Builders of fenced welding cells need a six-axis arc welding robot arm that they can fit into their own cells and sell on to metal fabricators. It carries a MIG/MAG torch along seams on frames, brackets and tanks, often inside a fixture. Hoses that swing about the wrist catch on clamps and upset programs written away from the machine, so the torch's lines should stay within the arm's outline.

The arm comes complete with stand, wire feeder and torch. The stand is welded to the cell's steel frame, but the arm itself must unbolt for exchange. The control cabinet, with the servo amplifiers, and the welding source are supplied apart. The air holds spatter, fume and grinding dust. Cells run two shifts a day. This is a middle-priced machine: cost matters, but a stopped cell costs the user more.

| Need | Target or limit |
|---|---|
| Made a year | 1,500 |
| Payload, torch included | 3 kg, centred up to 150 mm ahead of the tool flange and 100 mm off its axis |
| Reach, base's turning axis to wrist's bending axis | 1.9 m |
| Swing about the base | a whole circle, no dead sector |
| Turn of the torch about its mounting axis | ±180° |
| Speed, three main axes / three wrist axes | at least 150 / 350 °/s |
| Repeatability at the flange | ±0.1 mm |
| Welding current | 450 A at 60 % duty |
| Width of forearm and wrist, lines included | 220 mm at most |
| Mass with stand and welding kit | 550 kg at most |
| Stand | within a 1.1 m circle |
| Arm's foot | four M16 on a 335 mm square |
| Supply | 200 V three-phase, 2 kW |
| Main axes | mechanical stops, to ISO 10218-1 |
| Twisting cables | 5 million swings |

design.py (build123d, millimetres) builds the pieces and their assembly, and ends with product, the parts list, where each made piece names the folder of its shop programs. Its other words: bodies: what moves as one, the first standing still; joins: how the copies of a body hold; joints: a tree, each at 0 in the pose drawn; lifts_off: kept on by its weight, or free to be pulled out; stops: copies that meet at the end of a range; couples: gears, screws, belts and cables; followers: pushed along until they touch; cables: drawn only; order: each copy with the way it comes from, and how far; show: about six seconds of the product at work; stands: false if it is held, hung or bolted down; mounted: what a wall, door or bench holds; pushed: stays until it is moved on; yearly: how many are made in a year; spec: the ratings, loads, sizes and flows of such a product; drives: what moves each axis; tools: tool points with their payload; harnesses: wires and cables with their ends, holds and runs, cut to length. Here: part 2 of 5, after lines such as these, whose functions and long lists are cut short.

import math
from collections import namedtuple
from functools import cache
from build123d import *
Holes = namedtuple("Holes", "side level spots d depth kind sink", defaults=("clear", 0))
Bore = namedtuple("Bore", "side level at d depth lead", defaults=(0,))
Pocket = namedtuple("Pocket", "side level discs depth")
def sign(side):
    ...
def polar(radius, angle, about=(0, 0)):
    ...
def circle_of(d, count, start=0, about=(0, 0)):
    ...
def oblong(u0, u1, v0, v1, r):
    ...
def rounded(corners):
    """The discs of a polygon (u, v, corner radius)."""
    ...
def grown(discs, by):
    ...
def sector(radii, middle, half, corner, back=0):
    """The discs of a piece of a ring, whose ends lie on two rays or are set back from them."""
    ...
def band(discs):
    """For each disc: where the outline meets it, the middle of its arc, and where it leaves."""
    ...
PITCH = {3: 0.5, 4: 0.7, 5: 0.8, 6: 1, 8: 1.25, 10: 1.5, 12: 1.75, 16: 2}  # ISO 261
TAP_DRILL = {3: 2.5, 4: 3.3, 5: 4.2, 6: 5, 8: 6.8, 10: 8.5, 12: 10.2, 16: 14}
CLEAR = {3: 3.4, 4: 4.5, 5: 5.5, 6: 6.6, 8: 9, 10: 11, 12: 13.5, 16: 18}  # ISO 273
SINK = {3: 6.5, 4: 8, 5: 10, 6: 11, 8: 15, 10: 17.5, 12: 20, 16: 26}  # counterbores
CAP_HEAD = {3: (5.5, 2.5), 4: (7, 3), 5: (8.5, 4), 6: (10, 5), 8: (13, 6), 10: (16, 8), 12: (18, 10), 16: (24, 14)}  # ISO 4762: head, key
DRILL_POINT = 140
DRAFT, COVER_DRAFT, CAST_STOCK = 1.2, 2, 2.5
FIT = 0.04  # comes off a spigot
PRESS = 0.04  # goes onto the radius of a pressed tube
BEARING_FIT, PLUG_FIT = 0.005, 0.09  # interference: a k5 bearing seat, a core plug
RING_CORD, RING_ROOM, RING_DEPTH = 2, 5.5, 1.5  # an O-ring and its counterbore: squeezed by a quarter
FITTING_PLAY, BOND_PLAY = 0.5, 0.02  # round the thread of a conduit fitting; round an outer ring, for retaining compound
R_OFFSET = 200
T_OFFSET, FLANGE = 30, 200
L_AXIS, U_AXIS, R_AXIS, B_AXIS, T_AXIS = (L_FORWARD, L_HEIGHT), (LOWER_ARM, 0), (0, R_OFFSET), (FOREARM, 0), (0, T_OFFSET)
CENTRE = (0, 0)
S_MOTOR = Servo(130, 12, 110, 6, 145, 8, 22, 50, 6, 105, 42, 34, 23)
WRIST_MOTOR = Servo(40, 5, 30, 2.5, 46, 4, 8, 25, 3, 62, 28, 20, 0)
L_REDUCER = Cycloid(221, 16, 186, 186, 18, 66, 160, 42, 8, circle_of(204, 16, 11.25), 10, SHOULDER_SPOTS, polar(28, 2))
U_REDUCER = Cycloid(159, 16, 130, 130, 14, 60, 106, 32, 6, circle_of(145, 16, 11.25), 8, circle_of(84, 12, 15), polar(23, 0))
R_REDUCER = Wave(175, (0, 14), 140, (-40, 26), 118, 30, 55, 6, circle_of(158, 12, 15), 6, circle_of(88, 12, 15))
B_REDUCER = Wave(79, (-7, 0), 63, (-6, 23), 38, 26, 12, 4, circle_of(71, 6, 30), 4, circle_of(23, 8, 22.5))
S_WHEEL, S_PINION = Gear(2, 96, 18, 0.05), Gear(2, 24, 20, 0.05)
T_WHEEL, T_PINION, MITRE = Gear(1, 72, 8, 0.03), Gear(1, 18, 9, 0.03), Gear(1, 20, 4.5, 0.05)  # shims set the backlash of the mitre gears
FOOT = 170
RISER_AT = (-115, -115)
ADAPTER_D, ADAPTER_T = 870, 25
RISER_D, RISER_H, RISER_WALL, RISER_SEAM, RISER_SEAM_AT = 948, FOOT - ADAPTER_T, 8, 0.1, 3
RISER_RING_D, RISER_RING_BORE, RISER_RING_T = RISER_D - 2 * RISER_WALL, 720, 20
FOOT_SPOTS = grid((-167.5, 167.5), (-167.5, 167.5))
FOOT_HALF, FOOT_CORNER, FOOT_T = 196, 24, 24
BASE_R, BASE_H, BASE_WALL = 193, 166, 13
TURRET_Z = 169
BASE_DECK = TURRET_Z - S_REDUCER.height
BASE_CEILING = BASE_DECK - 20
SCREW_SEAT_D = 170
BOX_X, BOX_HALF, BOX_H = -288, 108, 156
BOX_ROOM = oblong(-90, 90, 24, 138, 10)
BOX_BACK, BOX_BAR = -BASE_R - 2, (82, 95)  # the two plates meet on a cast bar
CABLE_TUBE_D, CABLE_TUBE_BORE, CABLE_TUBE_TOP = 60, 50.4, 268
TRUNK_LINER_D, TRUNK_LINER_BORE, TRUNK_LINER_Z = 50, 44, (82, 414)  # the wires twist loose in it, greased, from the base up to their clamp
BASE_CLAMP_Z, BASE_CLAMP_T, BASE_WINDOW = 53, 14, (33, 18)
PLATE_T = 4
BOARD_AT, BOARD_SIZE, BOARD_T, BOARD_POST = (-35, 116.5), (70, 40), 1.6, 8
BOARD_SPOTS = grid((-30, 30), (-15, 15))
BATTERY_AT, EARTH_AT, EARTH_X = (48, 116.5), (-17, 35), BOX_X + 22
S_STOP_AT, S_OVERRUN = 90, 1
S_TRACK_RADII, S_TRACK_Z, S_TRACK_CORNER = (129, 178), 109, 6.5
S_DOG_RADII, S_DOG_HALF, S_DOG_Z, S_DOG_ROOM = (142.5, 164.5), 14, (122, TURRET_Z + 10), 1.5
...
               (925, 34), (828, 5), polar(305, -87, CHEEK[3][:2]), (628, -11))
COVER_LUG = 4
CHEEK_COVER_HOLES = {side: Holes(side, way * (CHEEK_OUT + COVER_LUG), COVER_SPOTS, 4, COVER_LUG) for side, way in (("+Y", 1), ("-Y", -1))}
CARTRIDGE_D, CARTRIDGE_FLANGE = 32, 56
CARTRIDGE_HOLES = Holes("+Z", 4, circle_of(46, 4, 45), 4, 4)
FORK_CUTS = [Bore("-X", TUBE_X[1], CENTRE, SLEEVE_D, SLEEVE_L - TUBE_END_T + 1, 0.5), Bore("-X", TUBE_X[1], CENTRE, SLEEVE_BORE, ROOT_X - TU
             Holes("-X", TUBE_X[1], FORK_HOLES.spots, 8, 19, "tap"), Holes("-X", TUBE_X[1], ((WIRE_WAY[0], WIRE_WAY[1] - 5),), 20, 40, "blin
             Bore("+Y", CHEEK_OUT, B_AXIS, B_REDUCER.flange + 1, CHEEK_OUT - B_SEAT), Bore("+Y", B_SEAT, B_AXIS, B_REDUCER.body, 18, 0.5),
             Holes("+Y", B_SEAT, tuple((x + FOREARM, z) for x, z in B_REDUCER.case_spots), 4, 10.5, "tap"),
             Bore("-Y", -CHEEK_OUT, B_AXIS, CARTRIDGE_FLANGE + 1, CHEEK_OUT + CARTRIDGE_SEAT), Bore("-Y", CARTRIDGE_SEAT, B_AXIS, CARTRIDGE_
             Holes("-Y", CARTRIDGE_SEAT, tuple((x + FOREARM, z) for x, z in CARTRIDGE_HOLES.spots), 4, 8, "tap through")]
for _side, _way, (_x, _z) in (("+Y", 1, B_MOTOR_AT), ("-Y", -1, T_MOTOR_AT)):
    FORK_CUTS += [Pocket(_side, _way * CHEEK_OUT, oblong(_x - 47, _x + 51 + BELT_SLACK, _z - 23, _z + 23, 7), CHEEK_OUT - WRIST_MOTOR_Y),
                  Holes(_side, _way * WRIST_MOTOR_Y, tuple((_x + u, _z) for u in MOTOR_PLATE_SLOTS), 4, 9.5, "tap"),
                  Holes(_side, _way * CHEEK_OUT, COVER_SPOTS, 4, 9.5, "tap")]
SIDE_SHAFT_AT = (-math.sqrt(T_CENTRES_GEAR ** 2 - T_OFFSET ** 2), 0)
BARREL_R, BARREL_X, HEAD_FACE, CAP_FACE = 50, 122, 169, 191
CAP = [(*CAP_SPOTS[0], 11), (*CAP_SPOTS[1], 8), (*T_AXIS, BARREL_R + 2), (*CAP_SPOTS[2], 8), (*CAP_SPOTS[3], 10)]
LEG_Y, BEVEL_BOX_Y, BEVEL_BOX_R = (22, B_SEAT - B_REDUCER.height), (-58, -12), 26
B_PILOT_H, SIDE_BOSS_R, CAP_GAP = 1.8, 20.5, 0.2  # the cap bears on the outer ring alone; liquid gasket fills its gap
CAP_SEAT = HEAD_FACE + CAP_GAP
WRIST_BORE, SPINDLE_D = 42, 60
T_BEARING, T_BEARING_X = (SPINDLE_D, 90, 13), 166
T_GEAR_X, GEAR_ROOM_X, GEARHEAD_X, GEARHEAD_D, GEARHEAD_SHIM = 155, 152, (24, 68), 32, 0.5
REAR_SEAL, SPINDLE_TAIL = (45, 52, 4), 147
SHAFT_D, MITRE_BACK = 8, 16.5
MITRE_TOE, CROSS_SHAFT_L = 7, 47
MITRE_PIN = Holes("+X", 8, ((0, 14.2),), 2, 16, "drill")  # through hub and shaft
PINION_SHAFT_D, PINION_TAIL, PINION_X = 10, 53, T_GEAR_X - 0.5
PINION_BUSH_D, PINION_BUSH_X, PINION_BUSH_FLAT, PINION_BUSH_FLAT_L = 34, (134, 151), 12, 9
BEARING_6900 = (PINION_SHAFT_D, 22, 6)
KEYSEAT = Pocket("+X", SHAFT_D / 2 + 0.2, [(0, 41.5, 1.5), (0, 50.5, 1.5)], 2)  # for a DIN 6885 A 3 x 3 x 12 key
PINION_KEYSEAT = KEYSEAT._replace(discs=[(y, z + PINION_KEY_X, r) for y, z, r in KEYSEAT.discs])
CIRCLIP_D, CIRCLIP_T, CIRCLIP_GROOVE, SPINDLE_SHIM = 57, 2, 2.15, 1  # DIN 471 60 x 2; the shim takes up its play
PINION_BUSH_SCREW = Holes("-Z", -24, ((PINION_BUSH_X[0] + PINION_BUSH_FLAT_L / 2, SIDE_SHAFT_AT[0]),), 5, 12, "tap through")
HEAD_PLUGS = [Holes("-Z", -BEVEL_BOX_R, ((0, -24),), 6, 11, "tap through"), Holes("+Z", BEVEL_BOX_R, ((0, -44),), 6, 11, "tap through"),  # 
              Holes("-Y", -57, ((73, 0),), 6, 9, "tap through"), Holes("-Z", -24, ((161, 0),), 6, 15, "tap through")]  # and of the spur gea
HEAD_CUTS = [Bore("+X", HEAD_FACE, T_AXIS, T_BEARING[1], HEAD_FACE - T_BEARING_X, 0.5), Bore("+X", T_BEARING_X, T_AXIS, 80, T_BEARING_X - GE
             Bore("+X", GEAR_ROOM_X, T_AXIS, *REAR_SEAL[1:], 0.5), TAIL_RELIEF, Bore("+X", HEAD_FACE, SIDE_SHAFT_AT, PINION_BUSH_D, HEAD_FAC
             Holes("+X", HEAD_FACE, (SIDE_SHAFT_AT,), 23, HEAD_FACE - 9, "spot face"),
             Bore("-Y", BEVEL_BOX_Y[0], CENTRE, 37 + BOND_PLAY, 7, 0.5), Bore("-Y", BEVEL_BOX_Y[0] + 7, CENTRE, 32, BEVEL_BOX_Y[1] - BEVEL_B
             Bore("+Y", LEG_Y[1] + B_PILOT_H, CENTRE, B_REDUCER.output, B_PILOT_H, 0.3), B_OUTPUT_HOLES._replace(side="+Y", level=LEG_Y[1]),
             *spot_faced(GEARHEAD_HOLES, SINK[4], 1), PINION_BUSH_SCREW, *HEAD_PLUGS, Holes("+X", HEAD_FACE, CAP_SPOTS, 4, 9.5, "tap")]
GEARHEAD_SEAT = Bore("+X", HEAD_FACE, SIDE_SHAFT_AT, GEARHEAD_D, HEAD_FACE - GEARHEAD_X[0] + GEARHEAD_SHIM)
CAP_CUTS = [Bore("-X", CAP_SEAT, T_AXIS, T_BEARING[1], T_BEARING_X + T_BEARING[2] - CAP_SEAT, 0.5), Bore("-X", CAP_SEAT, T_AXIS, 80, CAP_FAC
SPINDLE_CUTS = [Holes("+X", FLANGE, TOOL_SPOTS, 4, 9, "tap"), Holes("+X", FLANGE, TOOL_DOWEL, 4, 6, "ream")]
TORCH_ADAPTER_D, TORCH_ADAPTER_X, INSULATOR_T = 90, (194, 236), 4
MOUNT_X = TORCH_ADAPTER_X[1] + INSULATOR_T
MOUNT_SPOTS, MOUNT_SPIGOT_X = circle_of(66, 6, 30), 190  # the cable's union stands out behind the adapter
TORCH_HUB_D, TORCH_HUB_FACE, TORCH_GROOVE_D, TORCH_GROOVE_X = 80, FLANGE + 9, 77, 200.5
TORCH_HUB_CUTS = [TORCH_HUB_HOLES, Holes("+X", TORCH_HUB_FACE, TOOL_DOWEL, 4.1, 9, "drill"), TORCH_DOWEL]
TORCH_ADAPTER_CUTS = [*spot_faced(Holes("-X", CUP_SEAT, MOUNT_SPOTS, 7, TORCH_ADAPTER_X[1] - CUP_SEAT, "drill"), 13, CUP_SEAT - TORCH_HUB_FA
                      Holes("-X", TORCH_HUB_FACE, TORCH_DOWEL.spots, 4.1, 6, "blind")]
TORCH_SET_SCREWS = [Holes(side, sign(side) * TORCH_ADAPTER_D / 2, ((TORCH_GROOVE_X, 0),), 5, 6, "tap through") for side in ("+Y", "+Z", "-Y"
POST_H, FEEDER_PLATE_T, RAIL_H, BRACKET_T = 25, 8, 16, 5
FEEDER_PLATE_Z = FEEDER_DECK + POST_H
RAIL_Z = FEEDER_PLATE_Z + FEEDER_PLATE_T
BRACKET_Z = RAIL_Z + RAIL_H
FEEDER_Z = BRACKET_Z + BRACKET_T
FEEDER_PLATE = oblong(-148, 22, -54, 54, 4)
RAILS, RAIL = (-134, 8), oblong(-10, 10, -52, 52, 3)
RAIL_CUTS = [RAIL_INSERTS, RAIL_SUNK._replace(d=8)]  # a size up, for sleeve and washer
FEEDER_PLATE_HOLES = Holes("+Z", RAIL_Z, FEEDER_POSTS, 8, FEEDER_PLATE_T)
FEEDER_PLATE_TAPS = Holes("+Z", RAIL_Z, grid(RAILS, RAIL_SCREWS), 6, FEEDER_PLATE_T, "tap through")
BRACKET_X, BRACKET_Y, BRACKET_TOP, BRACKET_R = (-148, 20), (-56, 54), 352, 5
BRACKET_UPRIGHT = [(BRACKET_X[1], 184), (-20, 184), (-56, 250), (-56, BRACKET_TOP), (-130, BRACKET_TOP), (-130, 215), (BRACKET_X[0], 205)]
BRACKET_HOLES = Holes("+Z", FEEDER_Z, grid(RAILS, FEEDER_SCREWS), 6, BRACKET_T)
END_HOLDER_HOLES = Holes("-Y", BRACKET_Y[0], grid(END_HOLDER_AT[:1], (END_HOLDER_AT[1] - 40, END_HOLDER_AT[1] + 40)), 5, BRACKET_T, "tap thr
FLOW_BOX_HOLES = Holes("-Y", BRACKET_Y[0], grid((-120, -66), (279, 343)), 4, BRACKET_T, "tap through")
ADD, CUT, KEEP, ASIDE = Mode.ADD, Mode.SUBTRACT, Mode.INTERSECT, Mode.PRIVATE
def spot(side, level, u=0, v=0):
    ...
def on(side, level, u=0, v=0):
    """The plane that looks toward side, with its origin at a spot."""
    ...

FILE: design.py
def outline(side, level, discs):
    if len(discs) == 1:
        return Wire.make_circle(discs[0][2], on(side, level, *discs[0][:2]))
    arcs, edges = [[spot(side, level, *p) for p in arc] for arc in band(discs)], []
    for arc, following in zip(arcs, arcs[1:] + arcs[:1]):
        edges += [Edge.make_three_point_arc(*arc), Edge.make_line(arc[2], following[0])]
    return Wire(edges)


def feature(solid, mode):
    if mode != ASIDE:
        add(solid, mode=mode)
    return solid


def rim(solid, axis, level):
    """The edges of a solid that lie at a level."""
    return [e for e in solid.edges() if all(abs((e @ t).dot(spot(axis, 1)) - level) < 1e-4 for t in (0, 0.5, 1))]


def slab(axis, start, end, discs, draft=0, edge=0, heel=0, mode=ADD, stock=(0, 0)):
    """An outline extruded from start to end; it narrows by the draft, and is rounded at its end (edge) and start (heel)."""
    if any(stock):  # a casting's machining stock carries the draft on
        way = math.copysign(1, end - start)
        start, end, discs = start - way * stock[0], end + way * stock[1], grown(discs, stock[0] * math.tan(math.radians(draft)))
    if draft:
        top = grown(discs, -abs(end - start) * math.tan(math.radians(draft)))
        if len(discs) == 1:
            solid = Solid.make_cone(discs[0][2], top[0][2], abs(end - start), on("+-"[end < start] + axis[-1], start, *discs[0][:2]))
        else:
            solid = Solid.make_loft([outline(axis, start, discs), outline(axis, end, top)], ruled=True)
    else:
        solid = Solid.extrude(Face(outline(axis, start, discs)), spot(axis, end - start))
    for radius, level in ((edge, end), (heel, start)):
        if radius:
            solid = solid.fillet(radius, rim(solid, axis, level))
    return feature(solid, mode)


def rod(axis, start, end, d, at=CENTRE, **how):
    return slab(axis, start, end, [(*at, d / 2)], **how)


def prism(axis, start, end, corners, mode=ADD):
    return feature(Solid.extrude(Face(Wire.make_polygon([spot(axis, start, *p) for p in corners])), spot(axis, end - start)), mode)


def block(x, y, z, mode=ADD):
    return prism("Z", *z, [(x[0], y[0]), (x[1], y[0]), (x[1], y[1]), (x[0], y[1])], mode)


def turned(profile, plane=Plane.XY, mode=ADD):
    """A profile of (diameter, height) revolved about the plane's normal."""
    section = Face(Wire.make_polygon([plane.from_local_coords((d / 2, 0, z)) for d, z in profile]))
    return feature(Solid.revolve(section, 360, Axis(plane.origin, plane.z_dir)), mode)


def bush(bore, d, z0, z1, lead=0.3):
    """The profile of a ring with lead-ins outside."""
    return [(bore, z0), (d - 2 * lead, z0), (d, z0 + lead), (d, z1 - lead), (d - 2 * lead, z1), (bore, z1)]


def drill_depth(holes):
    """How far the drill's full diameter goes in a blind hole."""
    return holes.depth + {"tap": 2.5 * PITCH.get(holes.d, 0), "ream": 1}.get(holes.kind, 0)


def drill_size(holes):
    if holes.kind.startswith("tap"):
        return TAP_DRILL[holes.d]
    return CLEAR[holes.d] if holes.kind == "clear" else round(holes.d - 0.2 * (holes.kind == "ream"), 1)


def drill_point(d):
    return d / 2 / math.tan(math.radians(DRILL_POINT / 2))


def hole_profile(holes):
    d, drill = holes.d, drill_size(holes)
    if holes.kind in ("tap", "ream", "blind"):
        deep = drill_depth(holes)
        steps = [(d, 0), (d, -holes.depth)] + [(drill, -holes.depth), (drill, -deep)] * (deep > holes.depth)
        return [(0, 0), *steps, (0, -deep - drill_point(drill))]
    size = drill if holes.kind == "clear" else d
    mouth = [(SINK[d], 0), (SINK[d], -holes.sink), (size, -holes.sink)] if holes.sink else [(size, 0)]
    return [(0, 0), *mouth, (size, -holes.depth), (0, -holes.depth)]


def machine(cuts):
    """Bores, pockets and holes."""
    for cut in cuts:
        if isinstance(cut, Pocket):
            slab(cut.side, cut.level, cut.level - sign(cut.side) * cut.depth, cut.discs, mode=CUT)
        elif isinstance(cut, Bore):
            mouth = [(cut.d + 2 * cut.lead, 0), (cut.d, -cut.lead)] if cut.lead else [(cut.d, 0)]
            turned([(0, 0), *mouth, (cut.d, -cut.depth), (0, -cut.depth)], on(cut.side, cut.level, *cut.at), CUT)
        else:
            add([turned(hole_profile(cut), on(cut.side, cut.level, *p), ASIDE) for p in cut.spots], mode=CUT)


def tip_d(gear):
    return gear.module * (gear.teeth + 2)


def teeth(axis, start, gear):
    """Involute teeth, 20 degrees, the first one on the first axis."""
    pitch_r = gear.module * gear.teeth / 2
    base_r, root_r, tip_r = pitch_r * math.cos(math.radians(20)), pitch_r - 1.25 * gear.module, tip_d(gear) / 2

    def half(r):
        at_pitch, here = (math.tan(a) - a for a in (math.radians(20), math.acos(min(base_r / r, 1))))
        return math.degrees((math.pi * gear.module / 2 - gear.backlash) / (2 * pitch_r) + at_pitch - here)

    foot_r, edges = max(base_r, root_r), []
    for k in range(gear.teeth):
        def point(r, way, tooth=k):
            return spot(axis, start, *polar(r, 360 * tooth / gear.teeth + way * half(r)))
        for way in (-1, 1):
            edges.append(Edge.make_three_point_arc(point(foot_r, way), point(pitch_r, way), point(tip_r, way)))
            if foot_r > root_r:
                edges.append(Edge.make_line(point(root_r, way), point(foot_r, way)))
        edges += [Edge.make_line(point(tip_r, -1), point(tip_r, 1)), Edge.make_line(point(root_r, 1), point(root_r, -1, k + 1))]
    add(Solid.extrude(Face(Wire(edges)), spot(axis, gear.width)))


def key_top(motor):
    """From the axis to the top of a DIN 6885 key."""
    return motor.shaft / 2 + 0.4 * motor.key


def keyed_bore(motor, z0, z1):
    rod("Z", z0, z1, motor.shaft, mode=CUT)
    block((0, key_top(motor) + 0.3), (-motor.key / 2, motor.key / 2), (z0, z1), CUT)


def hexagon(across):
    return circle_of(across / math.cos(math.radians(30)), 6)


# ================================================================ riser and base
def make_riser_drum():
    with BuildPart() as drum:
        with BuildSketch(Plane.XZ):
            with Locations((RISER_D / 2, 0)):
                Rectangle(RISER_WALL, RISER_H, align=(Align.MAX, Align.MIN))
        revolve(axis=Axis.Z, revolution_arc=360 - RISER_SEAM)
    return drum.part


def make_riser_ring():
    with BuildPart() as ring:
        rod("Z", -ADAPTER_T, -ADAPTER_T - RISER_RING_T, RISER_RING_D, RISER_AT)
        rod("Z", 0, -FOOT, RISER_RING_BORE, RISER_AT, mode=CUT)
        machine(RISER_RING_CUTS)
    return ring.part


def make_adapter_plate():
    with BuildPart() as plate:
        rod("Z", -ADAPTER_T, 0, ADAPTER_D, RISER_AT)
        machine(ADAPTER_CUTS)
    return plate.part


@cache
def base_room():
    """The hollow under the deck and in the connector box."""
    with BuildPart() as room:
        rod("Z", -10, BASE_CEILING + 2, 2 * (BASE_R - BASE_WALL), draft=DRAFT, edge=8)
        rod("Z", BASE_CEILING + 5, BASE_CEILING, SCREW_SEAT_D, mode=CUT)
        for angle in (45, 135, 225, 315):  # ribs to the foot screws
            add(Rot(0, 0, angle) * prism("Y", -6, 6, [(185, 8), (185, 95), (100, 95), (100, 86), (170, 8)], ASIDE), mode=CUT)
        slab("X", BOX_X - 10, BOX_BACK, BOX_ROOM, edge=6)
        block((BOX_X - 10, BOX_X + 10), (-BOX_HALF, BOX_HALF), BOX_BAR, CUT)
        slab("X", EARTH_X - 2, EARTH_X + 22, [(*EARTH_AT, 8), (EARTH_AT[0], 18, 8)], mode=CUT)
        slab("X", -210, -150, oblong(-BASE_WINDOW[0], BASE_WINDOW[0], BASE_CLAMP_Z - BASE_WINDOW[1], BASE_CLAMP_Z + BASE_WINDOW[1], 12))
    return room.part


@cache
def base_skin():
    a, b = FOOT_HALF, FOOT_HALF - FOOT_CORNER
    with BuildPart() as base:
        slab("Z", 0, FOOT_T - 1, rounded([(x, y, 6) for x, y in ((a, -b), (a, b), (b, a), (-b, a), (-a, b), (-a, -b), (-b, -a), (b, -a))]), DRAFT, 2)
        for at in FOOT_SPOTS:
            rod("Z", FOOT_T - 3, FOOT_T, 36, at, draft=10)
        rod("Z", 0, BASE_H, 2 * BASE_R, draft=DRAFT, edge=3)
        slab("Z", 0, BOX_H, oblong(BOX_X - 20, -140, -BOX_HALF - 1, BOX_HALF + 1, 8), DRAFT, 3)
        block((BOX_X - 30, BOX_X), (-150, 150), (-1, 200), CUT)
        slab("Y", -100, TYPE_PLATE_Y, grown(TYPE_PLATE, 2))
        slab("X", 165, FOOT_HALF + 2, oblong(DATUM_Y - 27, DATUM_Y + 27, 4, 51, 3))  # datum block
        slab("Z", BASE_H - 2, BASE_H - 30, [(*ZERO_BOSS, 13), (*polar(180, 42), 14)], edge=3)  # zeroing boss
        rod("Z", BASE_H + 1, BASE_DECK + 3, 2 * (BASE_R - BASE_WALL - 3), draft=2, edge=6, mode=CUT)
        slab("Z", BASE_DECK, S_KERB_TOP, sector((S_KERB_R, S_TRACK_RADII[0] + CAST_STOCK), S_STOP_AT, S_TRACK_HALF + S_ABUTMENT - 2, 5), 2)
        for way in S_DOG_WAYS:
            slab("Z", BASE_DECK, S_ABUTMENT_TOP, sector((S_TRACK_RADII[0], BASE_R - 8), way.middle, S_ABUTMENT / 2 + 2, 4), DRAFT)
    return base.part


def make_base():
    with BuildPart() as base:
        add(base_skin())
        add(base_room(), mode=CUT)
        machine(BASE_CUTS)
        for track in (S_TRACK, *S_DOG_WAYS):
            slab("Z", track.level, track.level - track.depth, sector(track.radii, track.middle, track.half, track.corner), mode=CUT)
    return base.part


def make_zero_post():
    with BuildPart() as post:
        Box(*ZERO_POST, align=(Align.CENTER, Align.CENTER, Align.MIN))
        machine([ZERO_POST_HOLES])
    return post.part


def make_s_stop_dog():
    with BuildPart() as dog:
        slab("Z", *S_DOG_Z, S_DOG)
        machine([S_DOG_HOLES])
    return dog.part


def make_s_stop_buffer():
    with BuildPart() as buffer:
        slab("Z", *S_BUFFER_Z, S_BUFFER)
    return buffer.part


def make_s_buffer_shoe():
    """Its bearing face lies on y = 0."""
    length, thickness, height = S_SHOE
    face = length - 2 * thickness * math.tan(math.radians(S_SHOE_MITRE))
    with BuildPart() as shoe:
        prism("Z", -height / 2, height / 2, [(-face / 2, 0), (face / 2, 0), (length / 2, thickness), (-length / 2, thickness)])
    return shoe.part


def make_connector_plate():
    with BuildPart() as plate:
        slab("X", BOX_X, BOX_X - PLATE_T, CONNECTOR_PLATE)
        for window in SOCKET_WINDOWS:
            slab("X", BOX_X, BOX_X - PLATE_T, window, mode=CUT)
        machine([CONNECTOR_PLATE_HOLES, SOCKET_HOLES])
    return plate.part


def make_battery_plate():
    with BuildPart() as plate:
        slab("X", BOX_X, BOX_X - PLATE_T, BATTERY_PLATE)
        machine([BATTERY_PLATE_HOLES, BOARD_HOLES, BATTERY_HOLES])
    return plate.part


def make_type_plate():
    with BuildPart() as plate:
        slab("Y", TYPE_PLATE_Y, TYPE_PLATE_Y - 1, TYPE_PLATE)
    return plate.part


def make_battery_board():
    with BuildPart() as board:
        with BuildSketch():
            Rectangle(*BOARD_SIZE)
            with Locations(*BOARD_SPOTS):
                Circle(1.6, mode=CUT)
        extrude(amount=BOARD_T)
    return board.part


CABLE_TUBE = [(CABLE_TUBE_BORE + 4, BASE_CEILING - 4), (68, BASE_CEILING - 4), (68, BASE_CEILING), (CABLE_TUBE_D + 2 * PRESS, BASE_CEILING),
              (CABLE_TUBE_D + 2 * PRESS, BASE_DECK), (CABLE_TUBE_D - FIT, BASE_DECK + 1), (CABLE_TUBE_D - FIT, CABLE_TUBE_TOP - 2),
              (CABLE_TUBE_D - 2, CABLE_TUBE_TOP), (CABLE_TUBE_BORE + 3, CABLE_TUBE_TOP), (CABLE_TUBE_BORE, CABLE_TUBE_TOP - 3), (CABLE_TUBE_BORE, BASE_CEILING - 1)]


def make_cable_tube():
    with BuildPart() as tube:
        turned(CABLE_TUBE)
    return tube.part


TRUNK_LINER = [*bush(TRUNK_LINER_BORE + 4, TRUNK_LINER_D, *TRUNK_LINER_Z),
               *[(TRUNK_LINER_BORE + flare, z - way * depth) for z, way in zip(TRUNK_LINER_Z[::-1], (1, -1)) for flare, depth in ((1.4, 2), (0, 6))[::way]]]  # bell-mouthed


def make_trunk_liner():
    with BuildPart() as liner:
        turned(TRUNK_LINER)
    return liner.part


# ================================================================ turret
@cache
def turret_room():
    """The gear room and the pockets under the drum."""
    with BuildPart() as room:
        rod("Z", TURRET_Z - 10, GEAR_ROOM_TOP, 2 * GEAR_ROOM_R, edge=3)
        slab("Z", S_GEAR_Z - 3.5, GREASE_ROOM_TOP, GREASE_ROOM, edge=6, heel=3)
        for at in (CENTRE, S_MOTOR_AT):
            rod("Z", S_GEAR_Z, S_MOTOR_Z + 10, 60, at)
        for start, span, inner, top in ((135, 305, 138, DRUM_STEP - 16), (137, 96, 138, DECK - 16), (12, 62, 129, DECK - 16)):
            section = Face(outline("Y", 0, oblong(inner, 174, TURRET_Z - 16, top, 6)))
            add(Rot(0, 0, start) * Solid.revolve(section, span, Axis.Z))
        slab("Z", DECK, TURRET_Z - CAST_STOCK, oblong(-60, 60, -190, -118, 6), mode=CUT)  # boss for the dog
    return room.part

@cache
def turret_skin():
    with BuildPart() as column:
        slab("Y", HOOD_Y, COLUMN_Y, COLUMN, edge=14, heel=4)
        slab("Z", DECK - 10, 700, oblong(-150, HOOD_X, WALL_Y, 100, 12), mode=CUT)
        slab("Y", HOOD_Y + 1, L_MOTOR_Y - 3, HOOD_ROOM, edge=8, mode=CUT)
        slab("Y", HOOD_Y + 1, WALL_Y + 2, oblong(0, 80, DECK + 6, 574, 6), mode=CUT)  # the hood is open toward the S axis
        slab("Y", 0, COLUMN_Y + 18, rounded([(52, 292, 12), (160, 292, 12), (186, 372, 12), (108, 372, 12), (104, 330, 12), (52, 330, 12)]), edge=6, mode=CUT)
        rod("Y", L_MOTOR_Y - 6, L_MOTOR_Y, MOTOR_SEAT_D, L_AXIS)
        rod("Y", COLUMN_Y + 16, L_SEAT + 1, 232, L_AXIS)
        rod("Y", COLUMN_Y, L_SEAT, L_REDUCER.flange + 2, L_AXIS)
        slab("Y", COLUMN_Y + 28, COLUMN_Y + 1, [(80, 594, 28), (58, 545, 20), (135, 603, 20)], edge=4, heel=4)  # ear for the zeroing pin
        slab("Y", COLUMN_Y + 40, COLUMN_Y + 3, oblong(132, 208, 616, ZERO_BLOCK_TOP, 5), edge=3, heel=3)  # block for the zero mark
        slab("Y", COLUMN_Y + 14, L_SEAT + 1, [(36, 444, 36), (70, 470, 20), (10, 472, 12)])  # pad round the stay's screw
        rod("Y", COLUMN_Y + 20, L_SEAT + 1, 40, (-42, 376), edge=5)
        slab("Y", COLUMN_Y + 10, L_STOP_Y, L_STOP)
        slab("Y", COLUMN_Y + 30, L_SEAT, grown(TURRET_COVER, 1))
    with BuildPart() as turret:
        rod("Z", TURRET_Z, DECK, 2 * DRUM_R + 2, draft=DRAFT, edge=9)
        slab("Z", DECK + 20, DRUM_STEP, oblong(-78, 260, -260, -50, 10), edge=3, mode=CUT)
        rod("Z", TURRET_Z, RIM_TOP, 2 * RIM_R, draft=DRAFT, edge=3)
        slab("Z", RIM_TOP - 2, 209, rounded([(*polar(r, angle), corner) for r, angle, corner in ((194, 229, 3), (196.5, 238, 150), (194, 247, 3), (180, 247, 3), (180, 229, 3))]), 2, 1.5)  # pad
        rod("Z", RIM_TOP - 2, DECK - 1, 26, polar(DRUM_R - 7, 211), draft=DRAFT, edge=4)  # rib
        prism("Y", PEDESTALS[0][1] - 6, PEDESTALS[0][1] + 6, [(-128, DECK - 2), (-98, DECK - 2), (-98, 328)])  # gusset
        rod("Z", RIM_TOP - 4, S_MOTOR_Z, MOTOR_SEAT_D, S_MOTOR_AT, draft=DRAFT)
        slab("Z", DECK - 4, S_MOTOR_Z, [(*S_PLUGS.spots[1], 14), (0, 0, 45), (*TURRET_CLAMP_AT, 28), (*S_MOTOR_AT, 60)])
        add(column.part)
        rod("Z", S_MOTOR_Z, 640, 108, mode=CUT)  # way for the cutter of the seal's seat
        for at in PEDESTALS:
            rod("Z", DRUM_STEP - 6, PEDESTAL_TOP, 40, at, draft=DRAFT)
        rod("Y", L_SEAT - 1, L_MOTOR_Y + 1, 70, L_AXIS, mode=CUT)
    return turret.part


EYE_HOLES = Holes("+Z", PEDESTAL_TOP, PEDESTALS, 12, 24, "tap")


def make_turret():
    with BuildPart() as turret:
        add(turret_skin())
        add(turret_room(), mode=CUT)
        machine(TURRET_CUTS + [EYE_HOLES])
    return turret.part


def make_zero_plate():
    with BuildPart() as plate:
        slab("Z", ZERO_BLOCK_TOP, ZERO_BLOCK_TOP + ZERO_PLATE_T, ZERO_PLATE)
    return plate.part


def cover_shell(axis, seat, top, discs, wall, edge, spots, boss, stock):
    """A drafted cast cover with a blended boss round each screw; stock lengthens it at the seat."""
    way, blend = math.copysign(1, top - seat), 3.8
    rim_level, ceiling = seat - way * CAST_STOCK, top - way * wall
    floor = Face(outline(axis, rim_level, grown(discs, -wall - blend))) - [Face(outline(axis, rim_level, [(*at, boss / 2 + blend)])) for at in spots]
    floor = Face(floor.faces().sort_by(SortBy.AREA)[-1].outer_wire().offset_2d(blend))
    room = Solid.extrude_taper(floor if floor.normal_at().dot(spot(axis, way)) > 0 else -floor, spot(axis, ceiling - rim_level), COVER_DRAFT)
    with BuildPart() as cover:
        slab(axis, seat, top, discs, COVER_DRAFT, edge, stock=(stock, 0))
        add(room.fillet(1.6, rim(room, axis, ceiling)), mode=CUT)
    return cover.part


@cache
def turret_cover_casting(stock=0):
    return cover_shell("Y", L_SEAT, TURRET_COVER_Y, TURRET_COVER, TURRET_COVER_WALL, 5, TURRET_COVER_HOLES.spots, 16, stock)


def make_turret_cover():
    with BuildPart() as cover:
        add(turret_cover_casting())
        machine(TURRET_COVER_CUTS)
    return cover.part


S_WHEEL_BLANK = [(S_SLEEVE_BORE, 3), (S_SLEEVE_D, 3), (S_SLEEVE_D, 0.5), (S_SLEEVE_D + 1, 0), (tip_d(S_WHEEL), 0), (tip_d(S_WHEEL), S_WHEEL.width), (S_SLEEVE_BORE, S_WHEEL.width)]


def make_s_centre_gear():
    with BuildPart() as gear:
        teeth("Z", 0, S_WHEEL)
        Hole(S_SLEEVE_BORE / 2)
        machine([Bore("-Z", 0, CENTRE, S_SLEEVE_D, 3, 0.5), S_WHEEL_HOLES])
    return gear.part


def make_s_pinion():
    with BuildPart() as pinion:
        teeth("Z", 0, S_PINION)
        rod("Z", 0, S_PINION_L, S_PINION_HUB)
        keyed_bore(S_MOTOR, 0, S_PINION_L)
        machine([Bore("+Z", S_PINION_L, CENTRE, S_MOTOR.shaft, 2, 0.5), S_PINION_SCREW])
    return pinion.part


# ================================================================ lower arm
def core_hole(x):
    """A hose plate closes it."""
    return oblong(x - 14, x + 14, HOSE_Z - 37, HOSE_Z + 37, 10)


@cache
def arm_room():
    with BuildPart() as room:
        add(Solid.make_loft([outline("X", x, oblong(*sizes, 8)) for x, *sizes in ARM_ROOM], ruled=True))
        for x, y in HOSE_PADS:
            slab("Y", -135, y - 8, core_hole(x))
    return room.part


@cache
def arm_skin():
    lean = math.radians(ARM_LEAN)
    with BuildPart() as outer:
        slab("Y", ARM_PARTING, -200, ARM_SIDE, DRAFT)
        split(bisect_by=Plane((0, ARM_BACK_Y, 0), z_dir=(-math.sin(lean), math.cos(lean), 0)))
        fillet([e for e in outer.edges() if max((e @ 0).Y, (e @ 1).Y) < ARM_PARTING - 1], 9)
    with BuildPart() as inner:
        slab("Y", ARM_PARTING, -50, ARM_SIDE, DRAFT)
        slab("Z", -150, 150, rounded([(x, y, 30 if x in (-200, 950) else 80) for x, y in ARM_INSIDE] + [(950, 30, 30), (-200, 30, 30)]), mode=CUT)
        fillet([e for e in inner.edges() if min((e @ 0).Y, (e @ 1).Y) > ARM_PARTING + 1], 6)
    with BuildPart() as arm:
        add([outer.part, inner.part])
        add(RIM_RELIEF * rod("Z", -60, 60, 400, mode=ASIDE), mode=CUT)
        rod("Y", -100, ARM_COLLAR_Y, 186, U_AXIS, draft=DRAFT, edge=3)
        slab("Y", -116, L_SEAT - 3, L_DOG, DRAFT)
        slab("Y", -92, ARM_COLLAR_Y, U_DOG, DRAFT)
        slab("Y", -168, SHOULDER_Y, SHOULDER_BOSS, 14, 8)
        rod("Y", -138, ELBOW_Y, 2 * ELBOW_BOSS_R, U_AXIS, draft=14, edge=5)
        for x, y in HOSE_PADS:
            slab("Y", y + 14, y, oblong(x - 23, x + 23, HOSE_Z - 63, HOSE_Z + 63, 5), 5)
        rod("Y", -90, L_OUTPUT_Y + 3, L_REDUCER.body + 14, draft=2, edge=3, mode=CUT)
        rod("Y", -60, -88, U_REDUCER.flange + 8, U_AXIS, draft=2, edge=3, mode=CUT)
        rod("Y", -80, U_OUTPUT_Y + 3, U_REDUCER.body + 12, U_AXIS, draft=2, edge=3, mode=CUT)
        for at, d in ((CENTRE, 70), *[(at, 30) for at in circle_of(120, 3, 2)]):  # pockets between the screws
            rod("Y", L_OUTPUT_Y + 4, SHOULDER_Y + 12, d, at, draft=3, edge=5, mode=CUT)
        rod("Y", U_OUTPUT_Y + 4, ARM_PARTING + 1, 58, U_AXIS, draft=3, edge=3, mode=CUT)
    return arm.part


def make_lower_arm():
    with BuildPart() as arm:
        add(arm_skin())
        add(arm_room(), mode=CUT)
        machine(ARM_CUTS)
    return arm.part


def make_hose_plate():
    with BuildPart() as plate:
        slab("Z", 0, HOSE_PLATE_T, HOSE_PLATE)
        machine([HOSE_PLATE_HOLES, HOLDER_HOLES])
    return plate.part


# ================================================================ elbow
@cache
def casing_room():
    """The roll gear's bore, the pocket ahead of the roll motor, the motor well and the pockets in the neck."""
    with BuildPart() as room:
        turned([(0, 125), (96, 125), (96, 146), (R_REDUCER.body - 6, 146), (R_REDUCER.body - 6, R_SEAT + 3), (R_REDUCER.flange - 3, R_SEAT + 3),
                (R_REDUCER.flange - 3, 225), (0, 225)], on("+X", 0, *R_AXIS))
        rod("X", 125, 196, 44, R_MOTOR_AT, edge=8)
        rod("Y", CASING_Y[1] + 8, U_MOTOR_Y - 3, 174, draft=DRAFT, edge=5)
        rod("Y", U_MOTOR_Y - 6, U_MOTOR_Y, U_MOTOR_SEAT_D, mode=CUT)
        rod("Y", U_SEAT - 8, 0, 56)
        slab("Y", CASING_Y[1] + 8, -42, rounded([(98, -46, 8), (128, -22, 8), (128, 86, 8), (72, 86, 10), (98, 30, 30)]), DRAFT, 5)
        slab("Y", CASING_NECK_Y + 8, -42, rounded([(138, -14, 10), (191, 28, 16), (191, 94, 10), (138, 94, 10)]), DRAFT, 5)
    return room.part


@cache
def casing_skin():
    with BuildPart() as casing:
        for y in CASING_Y:
            slab("Y", 0, y, CASING_SIDE, DRAFT, 6)
        slab("Y", 0, CASING_NECK_Y, CASING_NECK, DRAFT, 4)
        slab("Y", CASING_Y[0] - 1, CASING_Y[0] + 5, rounded([(112, -34, 10), (190, 32, 14), (190, 72, 10), (104, 72, 10)]), 30, mode=CUT)  # sunk panel
        slab("X", *HOUSING_X, GEAR_HOUSING, edge=7, heel=4)
        rod("X", HOUSING_X[1] - 12, ROLL_RING_X, 2 * ROLL_RING_R, R_AXIS)
        slab("X", HOUSING_X[0] + 6, BELT_CASE_X[1], [(*BELT_CASE_EARS[0], 7), (*BELT_CASE_EARS[2], 9), (*R_MOTOR_AT, 51), (*BELT_CASE_EARS[3], 9), (*BELT_CASE_EARS[1], 7)])
        slab("Y", -74, CASING_COVER_Y[0], CASING_COVER, heel=4)
        rod("Y", CASING_Y[0] + 4, U_SEAT, U_REDUCER.flange + 5, draft=10)
        for stop in U_STOPS:
            slab("Y", -46, U_STOP_Y, stop)
        for lug in ([(-92, -58, 13), (-70, -62, 13), (-85, -30, 13)], [(-114, 6, 7), (-90, -4, 7), (-86, 42, 7), (-106, 35, 11)], [(90, -56, 13), (80, -30, 13), (62, -58, 13)]):
            slab("Y", -22, CASING_Y[0] + 1, lug, edge=3, heel=3)  # lugs for zeroing pin and shipping stay
    return casing.part


def make_elbow_casing():
    with BuildPart() as casing:
        add(casing_skin())
        add(casing_room(), mode=CUT)
        machine(CASING_CUTS)
    return casing.part


ENTRY = Plane(ENTRY_AT, x_dir=(0, 1, 0), z_dir=(-math.cos(math.radians(ENTRY_TURN)), 0, -math.sin(math.radians(ENTRY_TURN))))


@cache
def casing_cover_casting(stock=0):
    return cover_shell("Y", *CASING_COVER_Y, CASING_COVER, CASING_COVER_WALL, 6.5, CASING_COVER_HOLES.spots, 14, stock)


def make_casing_cover():
    with BuildPart() as cover:
        add(casing_cover_casting())
        machine(CASING_COVER_CUTS)
        add(ENTRY * rod("Z", 1, -8, GLAND_D + FITTING_PLAY, mode=ASIDE), mode=CUT)
    return cover.part


@cache
def belt_case_casting(stock=0):
    back, seat = BELT_CASE_X
    with BuildPart() as case:
        slab("X", seat, back, BELT_CASE, 2, stock=(stock, stock))
        for y, z in BELT_CASE_EARS:
            slab("X", seat, BELT_CASE_HOLES.level, [(y + 2, z, 10), (y * 0.75, R_OFFSET + (z - R_OFFSET) * 0.7, 11)], 2, stock=(stock, 0))
        slab("X", seat, back + 8, [(*R_AXIS, 51), (*R_MOTOR_AT, 39)], 2, 2, mode=CUT, stock=(stock, 0))
    return case.part


def make_roll_belt_case():
    with BuildPart() as case:
        add(belt_case_casting())
        machine(BELT_CASE_CUTS + BELT_CASE_SLOTS)
    return case.part


def make_belt_case_lid():
    with BuildPart() as lid:
        slab("X", BELT_CASE_X[0], BELT_LID_HOLES.level, BELT_LID)
        machine([BELT_LID_HOLES])
    return lid.part


# ================================================================ forearm
ALONG_X = on("+X", 0)
_back, _front = ROLL_FLANGE_X
_pilot = R_REDUCER.output
ROLL_FLANGE = [(LINER_D, _back + 2), (62, _back + 2), (62, _back), (_pilot, _back), (_pilot, _back - 2.5), (_pilot + 1, _back - 3), (_pilot + 12, _back - 3), (_pilot + 12, _back),
               (ROLL_FLANGE_D - 2, _back), (ROLL_FLANGE_D, _back + 1), (ROLL_FLANGE_D, _front - 2),
               (ROLL_FLANGE_D - 4, _front), (ROLL_PILOT - FIT, _front), (ROLL_PILOT - FIT, _front + 3.5), (ROLL_PILOT - 1, _front + 4), (LINER_D + 1, _front + 4), (LINER_D, _front + 3.5)]
LINER = [*bush(LINER_BORE + 1, LINER_D + 2 * PRESS, *LINER_X), (LINER_BORE, LINER_X[1] - 3), (LINER_BORE, LINER_X[0] + 3)]  # flared at both ends
GUIDE = [*bush(GUIDE_BORE + 0.8, GUIDE_D, *GUIDE_X), (GUIDE_BORE, GUIDE_X[1] - 2), (GUIDE_BORE, GUIDE_X[0] + 2)]  # likewise
_floor, _socket = GUIDE_X[1] - TUBE_X[1] + TUBE_END_T, GUIDE_D + 0.1
PILOT_SLEEVE = [(_socket + 2, -SLEEVE_NOSE), (SLEEVE_NOSE_D - 2, -SLEEVE_NOSE), (SLEEVE_NOSE_D, 1 - SLEEVE_NOSE), (SLEEVE_NOSE_D, 0), (SLEEVE_D - 1, 0), (SLEEVE_D - FIT, 0.5),
                (SLEEVE_D - FIT, TUBE_END_T - 1), (SLEEVE_D + 2 * PRESS, TUBE_END_T), (SLEEVE_D + 2 * PRESS, SLEEVE_L - 0.5), (SLEEVE_D - 1, SLEEVE_L),
                (GUIDE_BORE + 7, SLEEVE_L), (GUIDE_BORE + 2, SLEEVE_L - 4), (GUIDE_BORE, _floor + 2), (GUIDE_BORE, _floor), (_socket, _floor), (_socket, 1 - SLEEVE_NOSE)]


def make_roll_flange():
    with BuildPart() as flange:
        turned(ROLL_FLANGE, ALONG_X)
        machine(ROLL_FLANGE_CUTS)
    return flange.part


def make_roll_liner():
    with BuildPart() as liner:
        turned(LINER, ALONG_X)
    return liner.part


def make_torch_guide():
    with BuildPart() as guide:
        turned(GUIDE, ALONG_X)
    return guide.part


def make_pilot_sleeve():
    with BuildPart() as sleeve:
        turned(PILOT_SLEEVE)
        machine([GUIDE_SCREW])
    return sleeve.part


@cache
def tube_room():
    half = TUBE_HALF - TUBE_WALL
    with BuildPart() as room:
        slab("X", TUBE_X[0] + TUBE_FLANGE_T, TUBE_X[1] - TUBE_END_T, oblong(-half, half, TUBE_Z[0] + TUBE_WALL, TUBE_Z[1] - 11, 6), edge=3, heel=3)
        for at in TUBE_CLAMP_HOLES.spots:
            rod("Z", TUBE_Z[0], TUBE_CLAMP_Z, 14, at, draft=5, mode=CUT)
        slab("Z", 20, LID_Z + 8, TUBE_OPENING)
        rod("X", TUBE_X[0] - 10, 300, ROLL_PILOT - 6)
        rod("X", 480, TUBE_X[1] + 10, SLEEVE_D - 6)
    return room.part


@cache
def tube_skin():
    back, half, (low, high) = TUBE_X[0], TUBE_HALF, TUBE_Z
    with BuildPart() as tube:
        prism("X", back + 5, TUBE_X[1], [(half - 0.5, low), (half + 0.5, 0), (half - 0.6, high), (0.6 - half, high), (-half - 0.5, 0), (0.5 - half, low)])
        fillet([e for e in tube.edges().filter_by(Axis.X) if abs(e.center().Z) > 1], 6)
        turned([(0, back), (2 * TUBE_FLANGE_R, back), (2 * TUBE_FLANGE_R, back + TUBE_FLANGE_T - 2.5), (0, back + TUBE_FLANGE_T + 8)], ALONG_X)
        slab("Z", high - 8, LID_Z, grown(LID, 0.4), 2)
        slab("Z", high - 2, ZERO_PAD_HOLE.level, oblong(256, 278, -8, 18, 3), 8)  # pad for the zero mark
        for at in FLANGE_LUGS:
            rod("X", back + 5, FLANGE_LUG_X, FLANGE_LUG_D, at, edge=5)
        slab("Z", high - 2, STRIP_HOLES.level, oblong(508, TUBE_X[1] - 1, -31, 31, 3), 4)
    return tube.part


def make_forearm_tube():
    with BuildPart() as tube:
        add(tube_skin())
        add(tube_room(), mode=CUT)
        machine(TUBE_CUTS)
    return tube.part


def make_forearm_lid():
    with BuildPart() as lid:
        slab("Z", LID_Z, LID_Z + LID_T, LID)
        machine([LID_HOLES])
    return lid.part


@cache
def fork_room():
    """The cable channel and the gap between the cheeks; the motor room with its windows."""
    with BuildPart() as room:
        add(Solid.make_loft([Wire.make_polygon([spot("X", x, *p) for p in ((low, -120), (low, CHANNEL_FLOOR - 5), (top, 62), (-top, 62), (-low, CHANNEL_FLOOR - 5), (-low, -120))])
                             for x, low, top in CHANNEL], ruled=True))
        slab("Y", -70, 70, oblong(540, BRIDGE_END + 2, -140, CHANNEL_FLOOR, 12), mode=CUT)
        rod("Y", CHEEK_IN + 2, B_SEAT - 18, 88, B_AXIS, draft=5, edge=3, mode=CUT)
        slab("Y", -MOTOR_ROOM_HALF, MOTOR_ROOM_HALF, MOTOR_ROOM)
        for side, window in FORK_WINDOWS:
            slab("Y", sign(side) * 40, sign(side) * (CHEEK_OUT + 8), window)
        rod("X", TUBE_X[1] - 10, ROOT_X + 5, SLEEVE_BORE - 6)
    return room.part


@cache
def fork_skin():
    with BuildPart() as fork:
        for way in (-1, 1):
            slab("Y", 0, way * CHEEK_OUT, grown(CHEEK, CHEEK_OUT * math.tan(math.radians(DRAFT))), DRAFT)
        for way in (-1, 1):
            slab("Y", 0, way * (ROOT_HALF - 3), GUSSET, 2, 3.5)
        slab("X", TUBE_X[1], ROOT_X, rounded([(0, -52, 200), (ROOT_HALF, -47, 10), (ROOT_HALF, ROOT_TOP - 3, 16), (0, ROOT_TOP + 2, 200), (-ROOT_HALF, ROOT_TOP - 3, 16), (-ROOT_HALF, -47, 10)]), edge=3)
        slab("Z", ROOT_TOP - 2, ROOT_TOP + 5, oblong(532, 552, -13, 13, 3), 8)  # pad for the zero mark
        for way in (-1, 1):  # lightening pockets behind the belts
            slab("Y", way * (CHEEK_OUT + 1), way * 56, rounded([(742, -84, 8), (815, -66, 8), (815, -16, 8), (742, -28, 8)]), 5, 3, mode=CUT)
    return fork.part


def make_fork():
    with BuildPart() as fork:
        add(fork_skin())
        add(fork_room(), mode=CUT)
        machine(FORK_CUTS)
    return fork.part


@cache
def cheek_cover_casting(stock=0):
    shell = cover_shell("Y", CHEEK_OUT, CHEEK_OUT + COVER_H, CHEEK, COVER_WALL, 5.5, COVER_SPOTS, 17, stock)
    with BuildPart() as cover:
        add(shell)
        for at in COVER_SPOTS:  # notches for the screw heads
            mouth = outline("Y", 0, grown(CHEEK, 4)).closest_points(spot("Y", 0, *at))[0]
            slab("Y", CHEEK_OUT + COVER_H + 1, CHEEK_OUT + COVER_LUG, [(*at, 5.5), (mouth.X, mouth.Z, 7)], 2, mode=CUT)
    return cover.part


@cache
def make_left_cheek_cover():
    with BuildPart() as cover:
        add(cheek_cover_casting())
        machine([CHEEK_COVER_HOLES["+Y"]])
    return cover.part


def make_right_cheek_cover():
    with BuildPart() as cover:
        add(make_left_cheek_cover())
        mirror(about=Plane.XZ, mode=Mode.REPLACE)
    return cover.part


MOTOR_PLATE_OPENINGS = [[(0, 0, WRIST_MOTOR.pilot / 2 + 0.15)]] + [[(x - 1.5, 0, 2.25), (x + 1.5, 0, 2.25)] for x in MOTOR_PLATE_SLOTS]


def make_motor_plate():
    with BuildPart() as plate:
        slab("Z", 0, MOTOR_PLATE_T, MOTOR_PLATE)
        for opening in MOTOR_PLATE_OPENINGS:  # the slots tension the belt
            slab("Z", 0, MOTOR_PLATE_T, opening, mode=CUT)
        machine([MOTOR_PLATE_HOLES])
    return plate.part


# Seats for two 688 bearings inside, and for the head's 6805 on the nose.
_seat = 16 + BOND_PLAY
CARTRIDGE = [(16.6, -17), (24.2, -17), (25, -16.6), (25, -10), (28, -10), (28, -8.5), (CARTRIDGE_D - 1, -8.5), (CARTRIDGE_D - FIT, -8), (CARTRIDGE_D - FIT, 0),
             (CARTRIDGE_FLANGE, 0), (CARTRIDGE_FLANGE, 4), (22, 4), (22, 1), (16.6, 1), (_seat, 0.7), (_seat, -4), (13, -4), (13, -12), (_seat, -12), (_seat, -16.7)]


def make_bearing_cartridge():
    with BuildPart() as cartridge:
        turned(CARTRIDGE)
        machine([CARTRIDGE_HOLES])
    return cartridge.part


# ================================================================ wrist head
@cache
def head_room():
    """The torch cable's way between the legs and through the barrel."""
    with BuildPart() as room:
        turned([(0, 60), (40, 60), (46, BARREL_X - 10), (46, 155), (74, 155), (74, 180), (0, 180)], on("+X", 0, *T_AXIS))
    return room.part

@cache
def head_skin():
    with BuildPart() as head:
        rod("X", HEAD_FACE - 5, BARREL_X, 2 * BARREL_R, T_AXIS, edge=8)
        slab("X", HEAD_FACE, HEAD_FACE - 13, CAP, edge=2)
        side = SIDE_SHAFT_AT[0]
        slab("X", 0, HEAD_FACE - 5, oblong(side - SIDE_BOSS_R, side + SIDE_BOSS_R, -SIDE_BOSS_R, SIDE_BOSS_R, 15))  # round the T drive
        rod("Y", side, HEAD_PLUGS[2].level, 18, *HEAD_PLUGS[2].spots, edge=2)
        slab("Z", 0, PINION_BUSH_SCREW.level, oblong(PINION_BUSH_X[0] - 3, HEAD_FACE - 8, side - 14, side + 14, 4), edge=2)
        rod("Y", *BEVEL_BOX_Y, 2 * BEVEL_BOX_R, edge=3)
        slab("Y", -38, -26, [(8, 4, 19), (135, 10, 8), (135, 48, 8)], edge=3, heel=3)  # rib
        slab("Y", LEG_Y[0], LEG_Y[1] - 2, [(0, 0, 27), (135, 4, 8), (135, 52, 8)], edge=3, heel=3)
        rod("Y", LEG_Y[1] - 4, LEG_Y[1] + B_PILOT_H, B_REDUCER.output + 8)
        slab("Y", -20, LEG_Y[0] + 4, [(88, -5, 5), (130, -1, 5)])  # web under the cable
    return head.part


def make_wrist_head():
    with BuildPart() as head:
        add(head_skin())
        add(head_room(), mode=CUT)
        machine([*HEAD_CUTS, GEARHEAD_SEAT])
    return head.part


@cache
def cap_casting(stock=0):
    with BuildPart() as cap:
        slab("X", CAP_SEAT, CAP_FACE, CAP, 2, 3, stock=(stock, 0))
        rod("X", CAP_FACE, CAP_SEAT, 75, T_AXIS, draft=2, mode=CUT, stock=(0, stock))
    return cap.part


def make_wrist_cap():
    with BuildPart() as cap:
        add(cap_casting())
        machine(CAP_CUTS)
    return cap.part


CIRCLIP_X = T_BEARING_X + T_BEARING[2] + SPINDLE_SHIM
GROOVE_X = (CIRCLIP_X + CIRCLIP_T - CIRCLIP_GROOVE, CIRCLIP_X + CIRCLIP_T)
SPINDLE_SEAT = SPINDLE_D + 2 * BEARING_FIT
SPINDLE = [(WRIST_BORE + 1, SPINDLE_TAIL), (REAR_SEAL[0] - 0.6, SPINDLE_TAIL), (REAR_SEAL[0], SPINDLE_TAIL + 1), (REAR_SEAL[0], T_GEAR_X), (66, T_GEAR_X), (66, T_BEARING_X),
           (SPINDLE_SEAT, T_BEARING_X), (SPINDLE_SEAT, FLANGE - 1), (SPINDLE_D - 1.2, FLANGE), (WRIST_BORE, FLANGE), (WRIST_BORE, SPINDLE_TAIL + 1)]


def make_spindle():
    with BuildPart() as spindle:
        teeth("X", T_GEAR_X, T_WHEEL)
        rod("X", T_GEAR_X, FLANGE, SPINDLE_D, mode=CUT)
        turned(SPINDLE, ALONG_X)
        turned(bush(CIRCLIP_D, SPINDLE_D + 2, *GROOVE_X), ALONG_X, CUT)
        machine(SPINDLE_CUTS)
    return spindle.part


PINION_END, PINION_SEAT = SHAFT_D - BOND_PLAY, PINION_SHAFT_D + BEARING_FIT
PINION_SHAFT = [(0, PINION_TAIL), (SHAFT_D - 1, PINION_TAIL), (PINION_END, PINION_TAIL + 0.5), (PINION_END, GEARHEAD_X[1]), (PINION_SHAFT_D - 0.6, GEARHEAD_X[1]),
                (PINION_SEAT, GEARHEAD_X[1] + 0.3), (PINION_SEAT, PINION_BUSH_X[1]), (13, PINION_BUSH_X[1]), (13, PINION_X), (0, PINION_X)]


def make_t_pinion():
    with BuildPart() as pinion:
        teeth("Z", PINION_X, T_PINION)
        turned(PINION_SHAFT)
        machine([PINION_KEYSEAT])
    return pinion.part


_back, _front = PINION_BUSH_X
PINION_BUSH_SEAT, PINION_BUSH_FLOOR = BEARING_6900[1] + BOND_PLAY, _front - BEARING_6900[2]
PINION_BUSH = [*bush(18, PINION_BUSH_D - FIT / 2, _back, _front, 0.5)[:-1], (PINION_BUSH_SEAT + 0.6, _front), (PINION_BUSH_SEAT, _front - 0.3),
               (PINION_BUSH_SEAT, PINION_BUSH_FLOOR), (18, PINION_BUSH_FLOOR)]


def make_pinion_bush():
    with BuildPart() as sleeve:
        turned(PINION_BUSH)
        block((-PINION_BUSH_D, PINION_BUSH_D), (-PINION_BUSH_D, -PINION_BUSH_FLAT), (PINION_BUSH_X[0], PINION_BUSH_X[0] + PINION_BUSH_FLAT_L), CUT)
    return sleeve.part


CROSS_SHAFT = bush(0, SHAFT_D + BEARING_FIT, MITRE_TOE, MITRE_TOE + CROSS_SHAFT_L, 0.5)


def make_cross_shaft():
    with BuildPart() as shaft:
        turned(CROSS_SHAFT)
        machine([KEYSEAT, MITRE_PIN])
    return shaft.part


# ================================================================ welding kit
_back, _front = TORCH_ADAPTER_X
_hub = TORCH_HUB_D - FIT
TORCH_HUB = [(SPINDLE_D + 1.1, _back), (_hub - 1, _back), (_hub, _back + 0.5), (_hub, TORCH_GROOVE_X - 2.6), (TORCH_GROOVE_D, TORCH_GROOVE_X - 2.6),
             (TORCH_GROOVE_D, TORCH_GROOVE_X + 2.6), (_hub, TORCH_GROOVE_X + 2.6), (_hub, TORCH_HUB_FACE - 1), (_hub - 2, TORCH_HUB_FACE),
             (WRIST_BORE, TORCH_HUB_FACE), (WRIST_BORE, FLANGE), (SPINDLE_D + 0.1, FLANGE), (SPINDLE_D + 0.1, _back + 0.5)]
TORCH_ADAPTER = [(TORCH_HUB_D + 1, _back), (TORCH_ADAPTER_D - 2, _back), (TORCH_ADAPTER_D, _back + 1), (TORCH_ADAPTER_D, _back + 11), (TORCH_ADAPTER_D - 3, _back + 12.5),
                 (TORCH_ADAPTER_D - 3, _front), (46, _front), (46, TORCH_HUB_FACE + 5), (60, TORCH_HUB_FACE + 5), (60, TORCH_HUB_FACE),
                 (TORCH_HUB_D, TORCH_HUB_FACE), (TORCH_HUB_D, _back + 0.5)]
INSULATOR_HOLES = Holes("+X", MOUNT_X, MOUNT_SPOTS, 7, INSULATOR_T, "drill")  # the bushes reach through
INSULATOR_D, INSULATOR_BORE = 93, Bore("+X", MOUNT_X, CENTRE, 40, INSULATOR_T)


def make_torch_hub():
    with BuildPart() as hub:
        turned(TORCH_HUB, ALONG_X)
        machine(TORCH_HUB_CUTS)
    return hub.part


def make_torch_adapter():
    with BuildPart() as adapter:
        turned(TORCH_ADAPTER, ALONG_X)
        machine(TORCH_ADAPTER_CUTS + TORCH_SET_SCREWS)
    return adapter.part


def make_insulating_disc():
    with BuildPart() as disc:
        rod("X", MOUNT_X - INSULATOR_T, MOUNT_X, INSULATOR_D)
        machine([INSULATOR_BORE, INSULATOR_HOLES])
    return disc.part


def make_feeder_plate():
    with BuildPart() as plate:
        slab("Z", FEEDER_PLATE_Z, RAIL_Z, FEEDER_PLATE)
        machine([FEEDER_PLATE_HOLES, FEEDER_PLATE_TAPS])
    return plate.part


def make_feeder_insulator():
    with BuildPart() as rail:
        slab("Z", 0, RAIL_H, RAIL)
        machine(RAIL_CUTS)
    return rail.part


def make_feeder_bracket():
    near, far = BRACKET_Y
    with BuildPart() as bracket:
        prism("X", *BRACKET_X, [(near, BRACKET_Z), (far, BRACKET_Z), (far, FEEDER_Z), (near + BRACKET_T, FEEDER_Z), (near + BRACKET_T, BRACKET_TOP), (near, BRACKET_TOP)])
        for y, z, radius in ((near + BRACKET_T, FEEDER_Z, BRACKET_R), (near, BRACKET_Z, BRACKET_R + BRACKET_T)):
            fillet(bracket.edges().filter_by(Axis.X).sort_by_distance((sum(BRACKET_X) / 2, y, z))[0], radius)
        prism("Y", near, far, [(BRACKET_X[0], BRACKET_Z), (BRACKET_X[1], BRACKET_Z), *BRACKET_UPRIGHT], KEEP)
        machine([BRACKET_HOLES, END_HOLDER_HOLES, FLOW_BOX_HOLES])
    return bracket.part


# ================================================================ bought: fasteners, bearings, seals
@cache
def make_screw(d, length, button=False):
    head, key = CAP_HEAD[d]
    height = 0.55 * d if button else d
    with BuildPart() as screw:
        crown = [(1.8 * d, 0), (1.8 * d, 0.1 * d), (1.5 * d, 0.33 * d), (0.85 * d, height)] if button else [(head, 0), (head, 0.9 * d), (head - 0.2 * d, d)]
        turned([(0, -length), (d - 1, -length), (d, 0.5 - length), (d, 0), *crown, (0, height)])
        prism("Z", 0.45 * height, height, hexagon(0.62 * d if button else key), CUT)
    return screw.part


@cache
def make_ring(bore, d, width):
    with BuildPart() as ring:
        turned(bush(bore, d, 0, width, min(0.3, width / 8)))
    return ring.part


def make_inner_ring(bore, d, width):
    return make_ring(bore, bore + 0.32 * (d - bore), width)


def make_outer_ring(bore, d, width):
    return make_ring(bore + 0.32 * (d - bore) + 0.6, d, width)


BEARING_688, BEARING_6805, SHAFT_SEAL = (8, 16, 5), (25, 37, 7), (60, 80, 8)
LOCK_NUT_T, FITTING_STUB = 6, 12


@cache
def make_lip_seal(shaft, d, width):
    lip = (d - shaft) / 3
    with BuildPart() as seal:
        turned([(shaft + 1.5, 0), (d, 0), (d, width), (d - lip, width), (d - lip, 2), (shaft + lip, 2), (shaft + lip, width - 1), (shaft + 1, width - 1), (shaft - 1.5, width - 2.5)])
    return seal.part


def make_slim_seal(shaft, d, width):
    with BuildPart() as seal:
        turned([(shaft + 0.6, 0), (d, 0), (d, width), (d - 2.5, width), (d - 2.5, 1), (shaft + 2.5, 1), (shaft + 2.5, width - 0.4), (shaft + 0.4, width - 0.4), (shaft - 0.6, width - 1.2)])
    return seal.part


def make_circlip():
    with BuildPart() as clip:
        rod("Z", 0, CIRCLIP_T, CIRCLIP_D + 11)
        Hole(CIRCLIP_D / 2)
        block((0, SPINDLE_D), (-3, 3), (0, 2), CUT)
    return clip.part


@cache
def make_o_ring(bore):
    with BuildPart() as ring:
        Torus((bore + RING_CORD) / 2, RING_CORD / 2)
    return ring.part


@cache
def make_set_screw(d, length):
    with BuildPart() as screw:
        turned(bush(0, d, -length, 0, 0.12 * d))
        prism("Z", -0.39 * length, 0, hexagon(d / 2), CUT)
    return screw.part


def make_lock_nut(thread):
    with BuildPart() as nut:
        prism("Z", 0, LOCK_NUT_T, hexagon(thread + 6))
        Hole(thread / 2)
    return nut.part


def make_shaft_key():
    with BuildPart() as key:
        slab("X", KEYSEAT.level - KEYSEAT.depth, key_top(WRIST_MOTOR), KEYSEAT.discs)
    return key.part


@cache
def make_diamond_pin(d, length, shank):
    """Its head bears along x alone, so that it clocks a flange that a pilot centres."""
    with BuildPart() as pin:
        turned(bush(0, d + DIAMOND_PRESS, 0, shank, d / 10))
        turned(bush(0, d - DIAMOND_PLAY, 1, length, d / 10))
        for side in (-1, 1):
            prism("Z", shank, length, [(x * d, side * y * d) for x, y in ((-0.6, 0.02), (0, 0.45), (0.6, 0.02), (0.6, 1), (-0.6, 1))], CUT)
    return pin.part
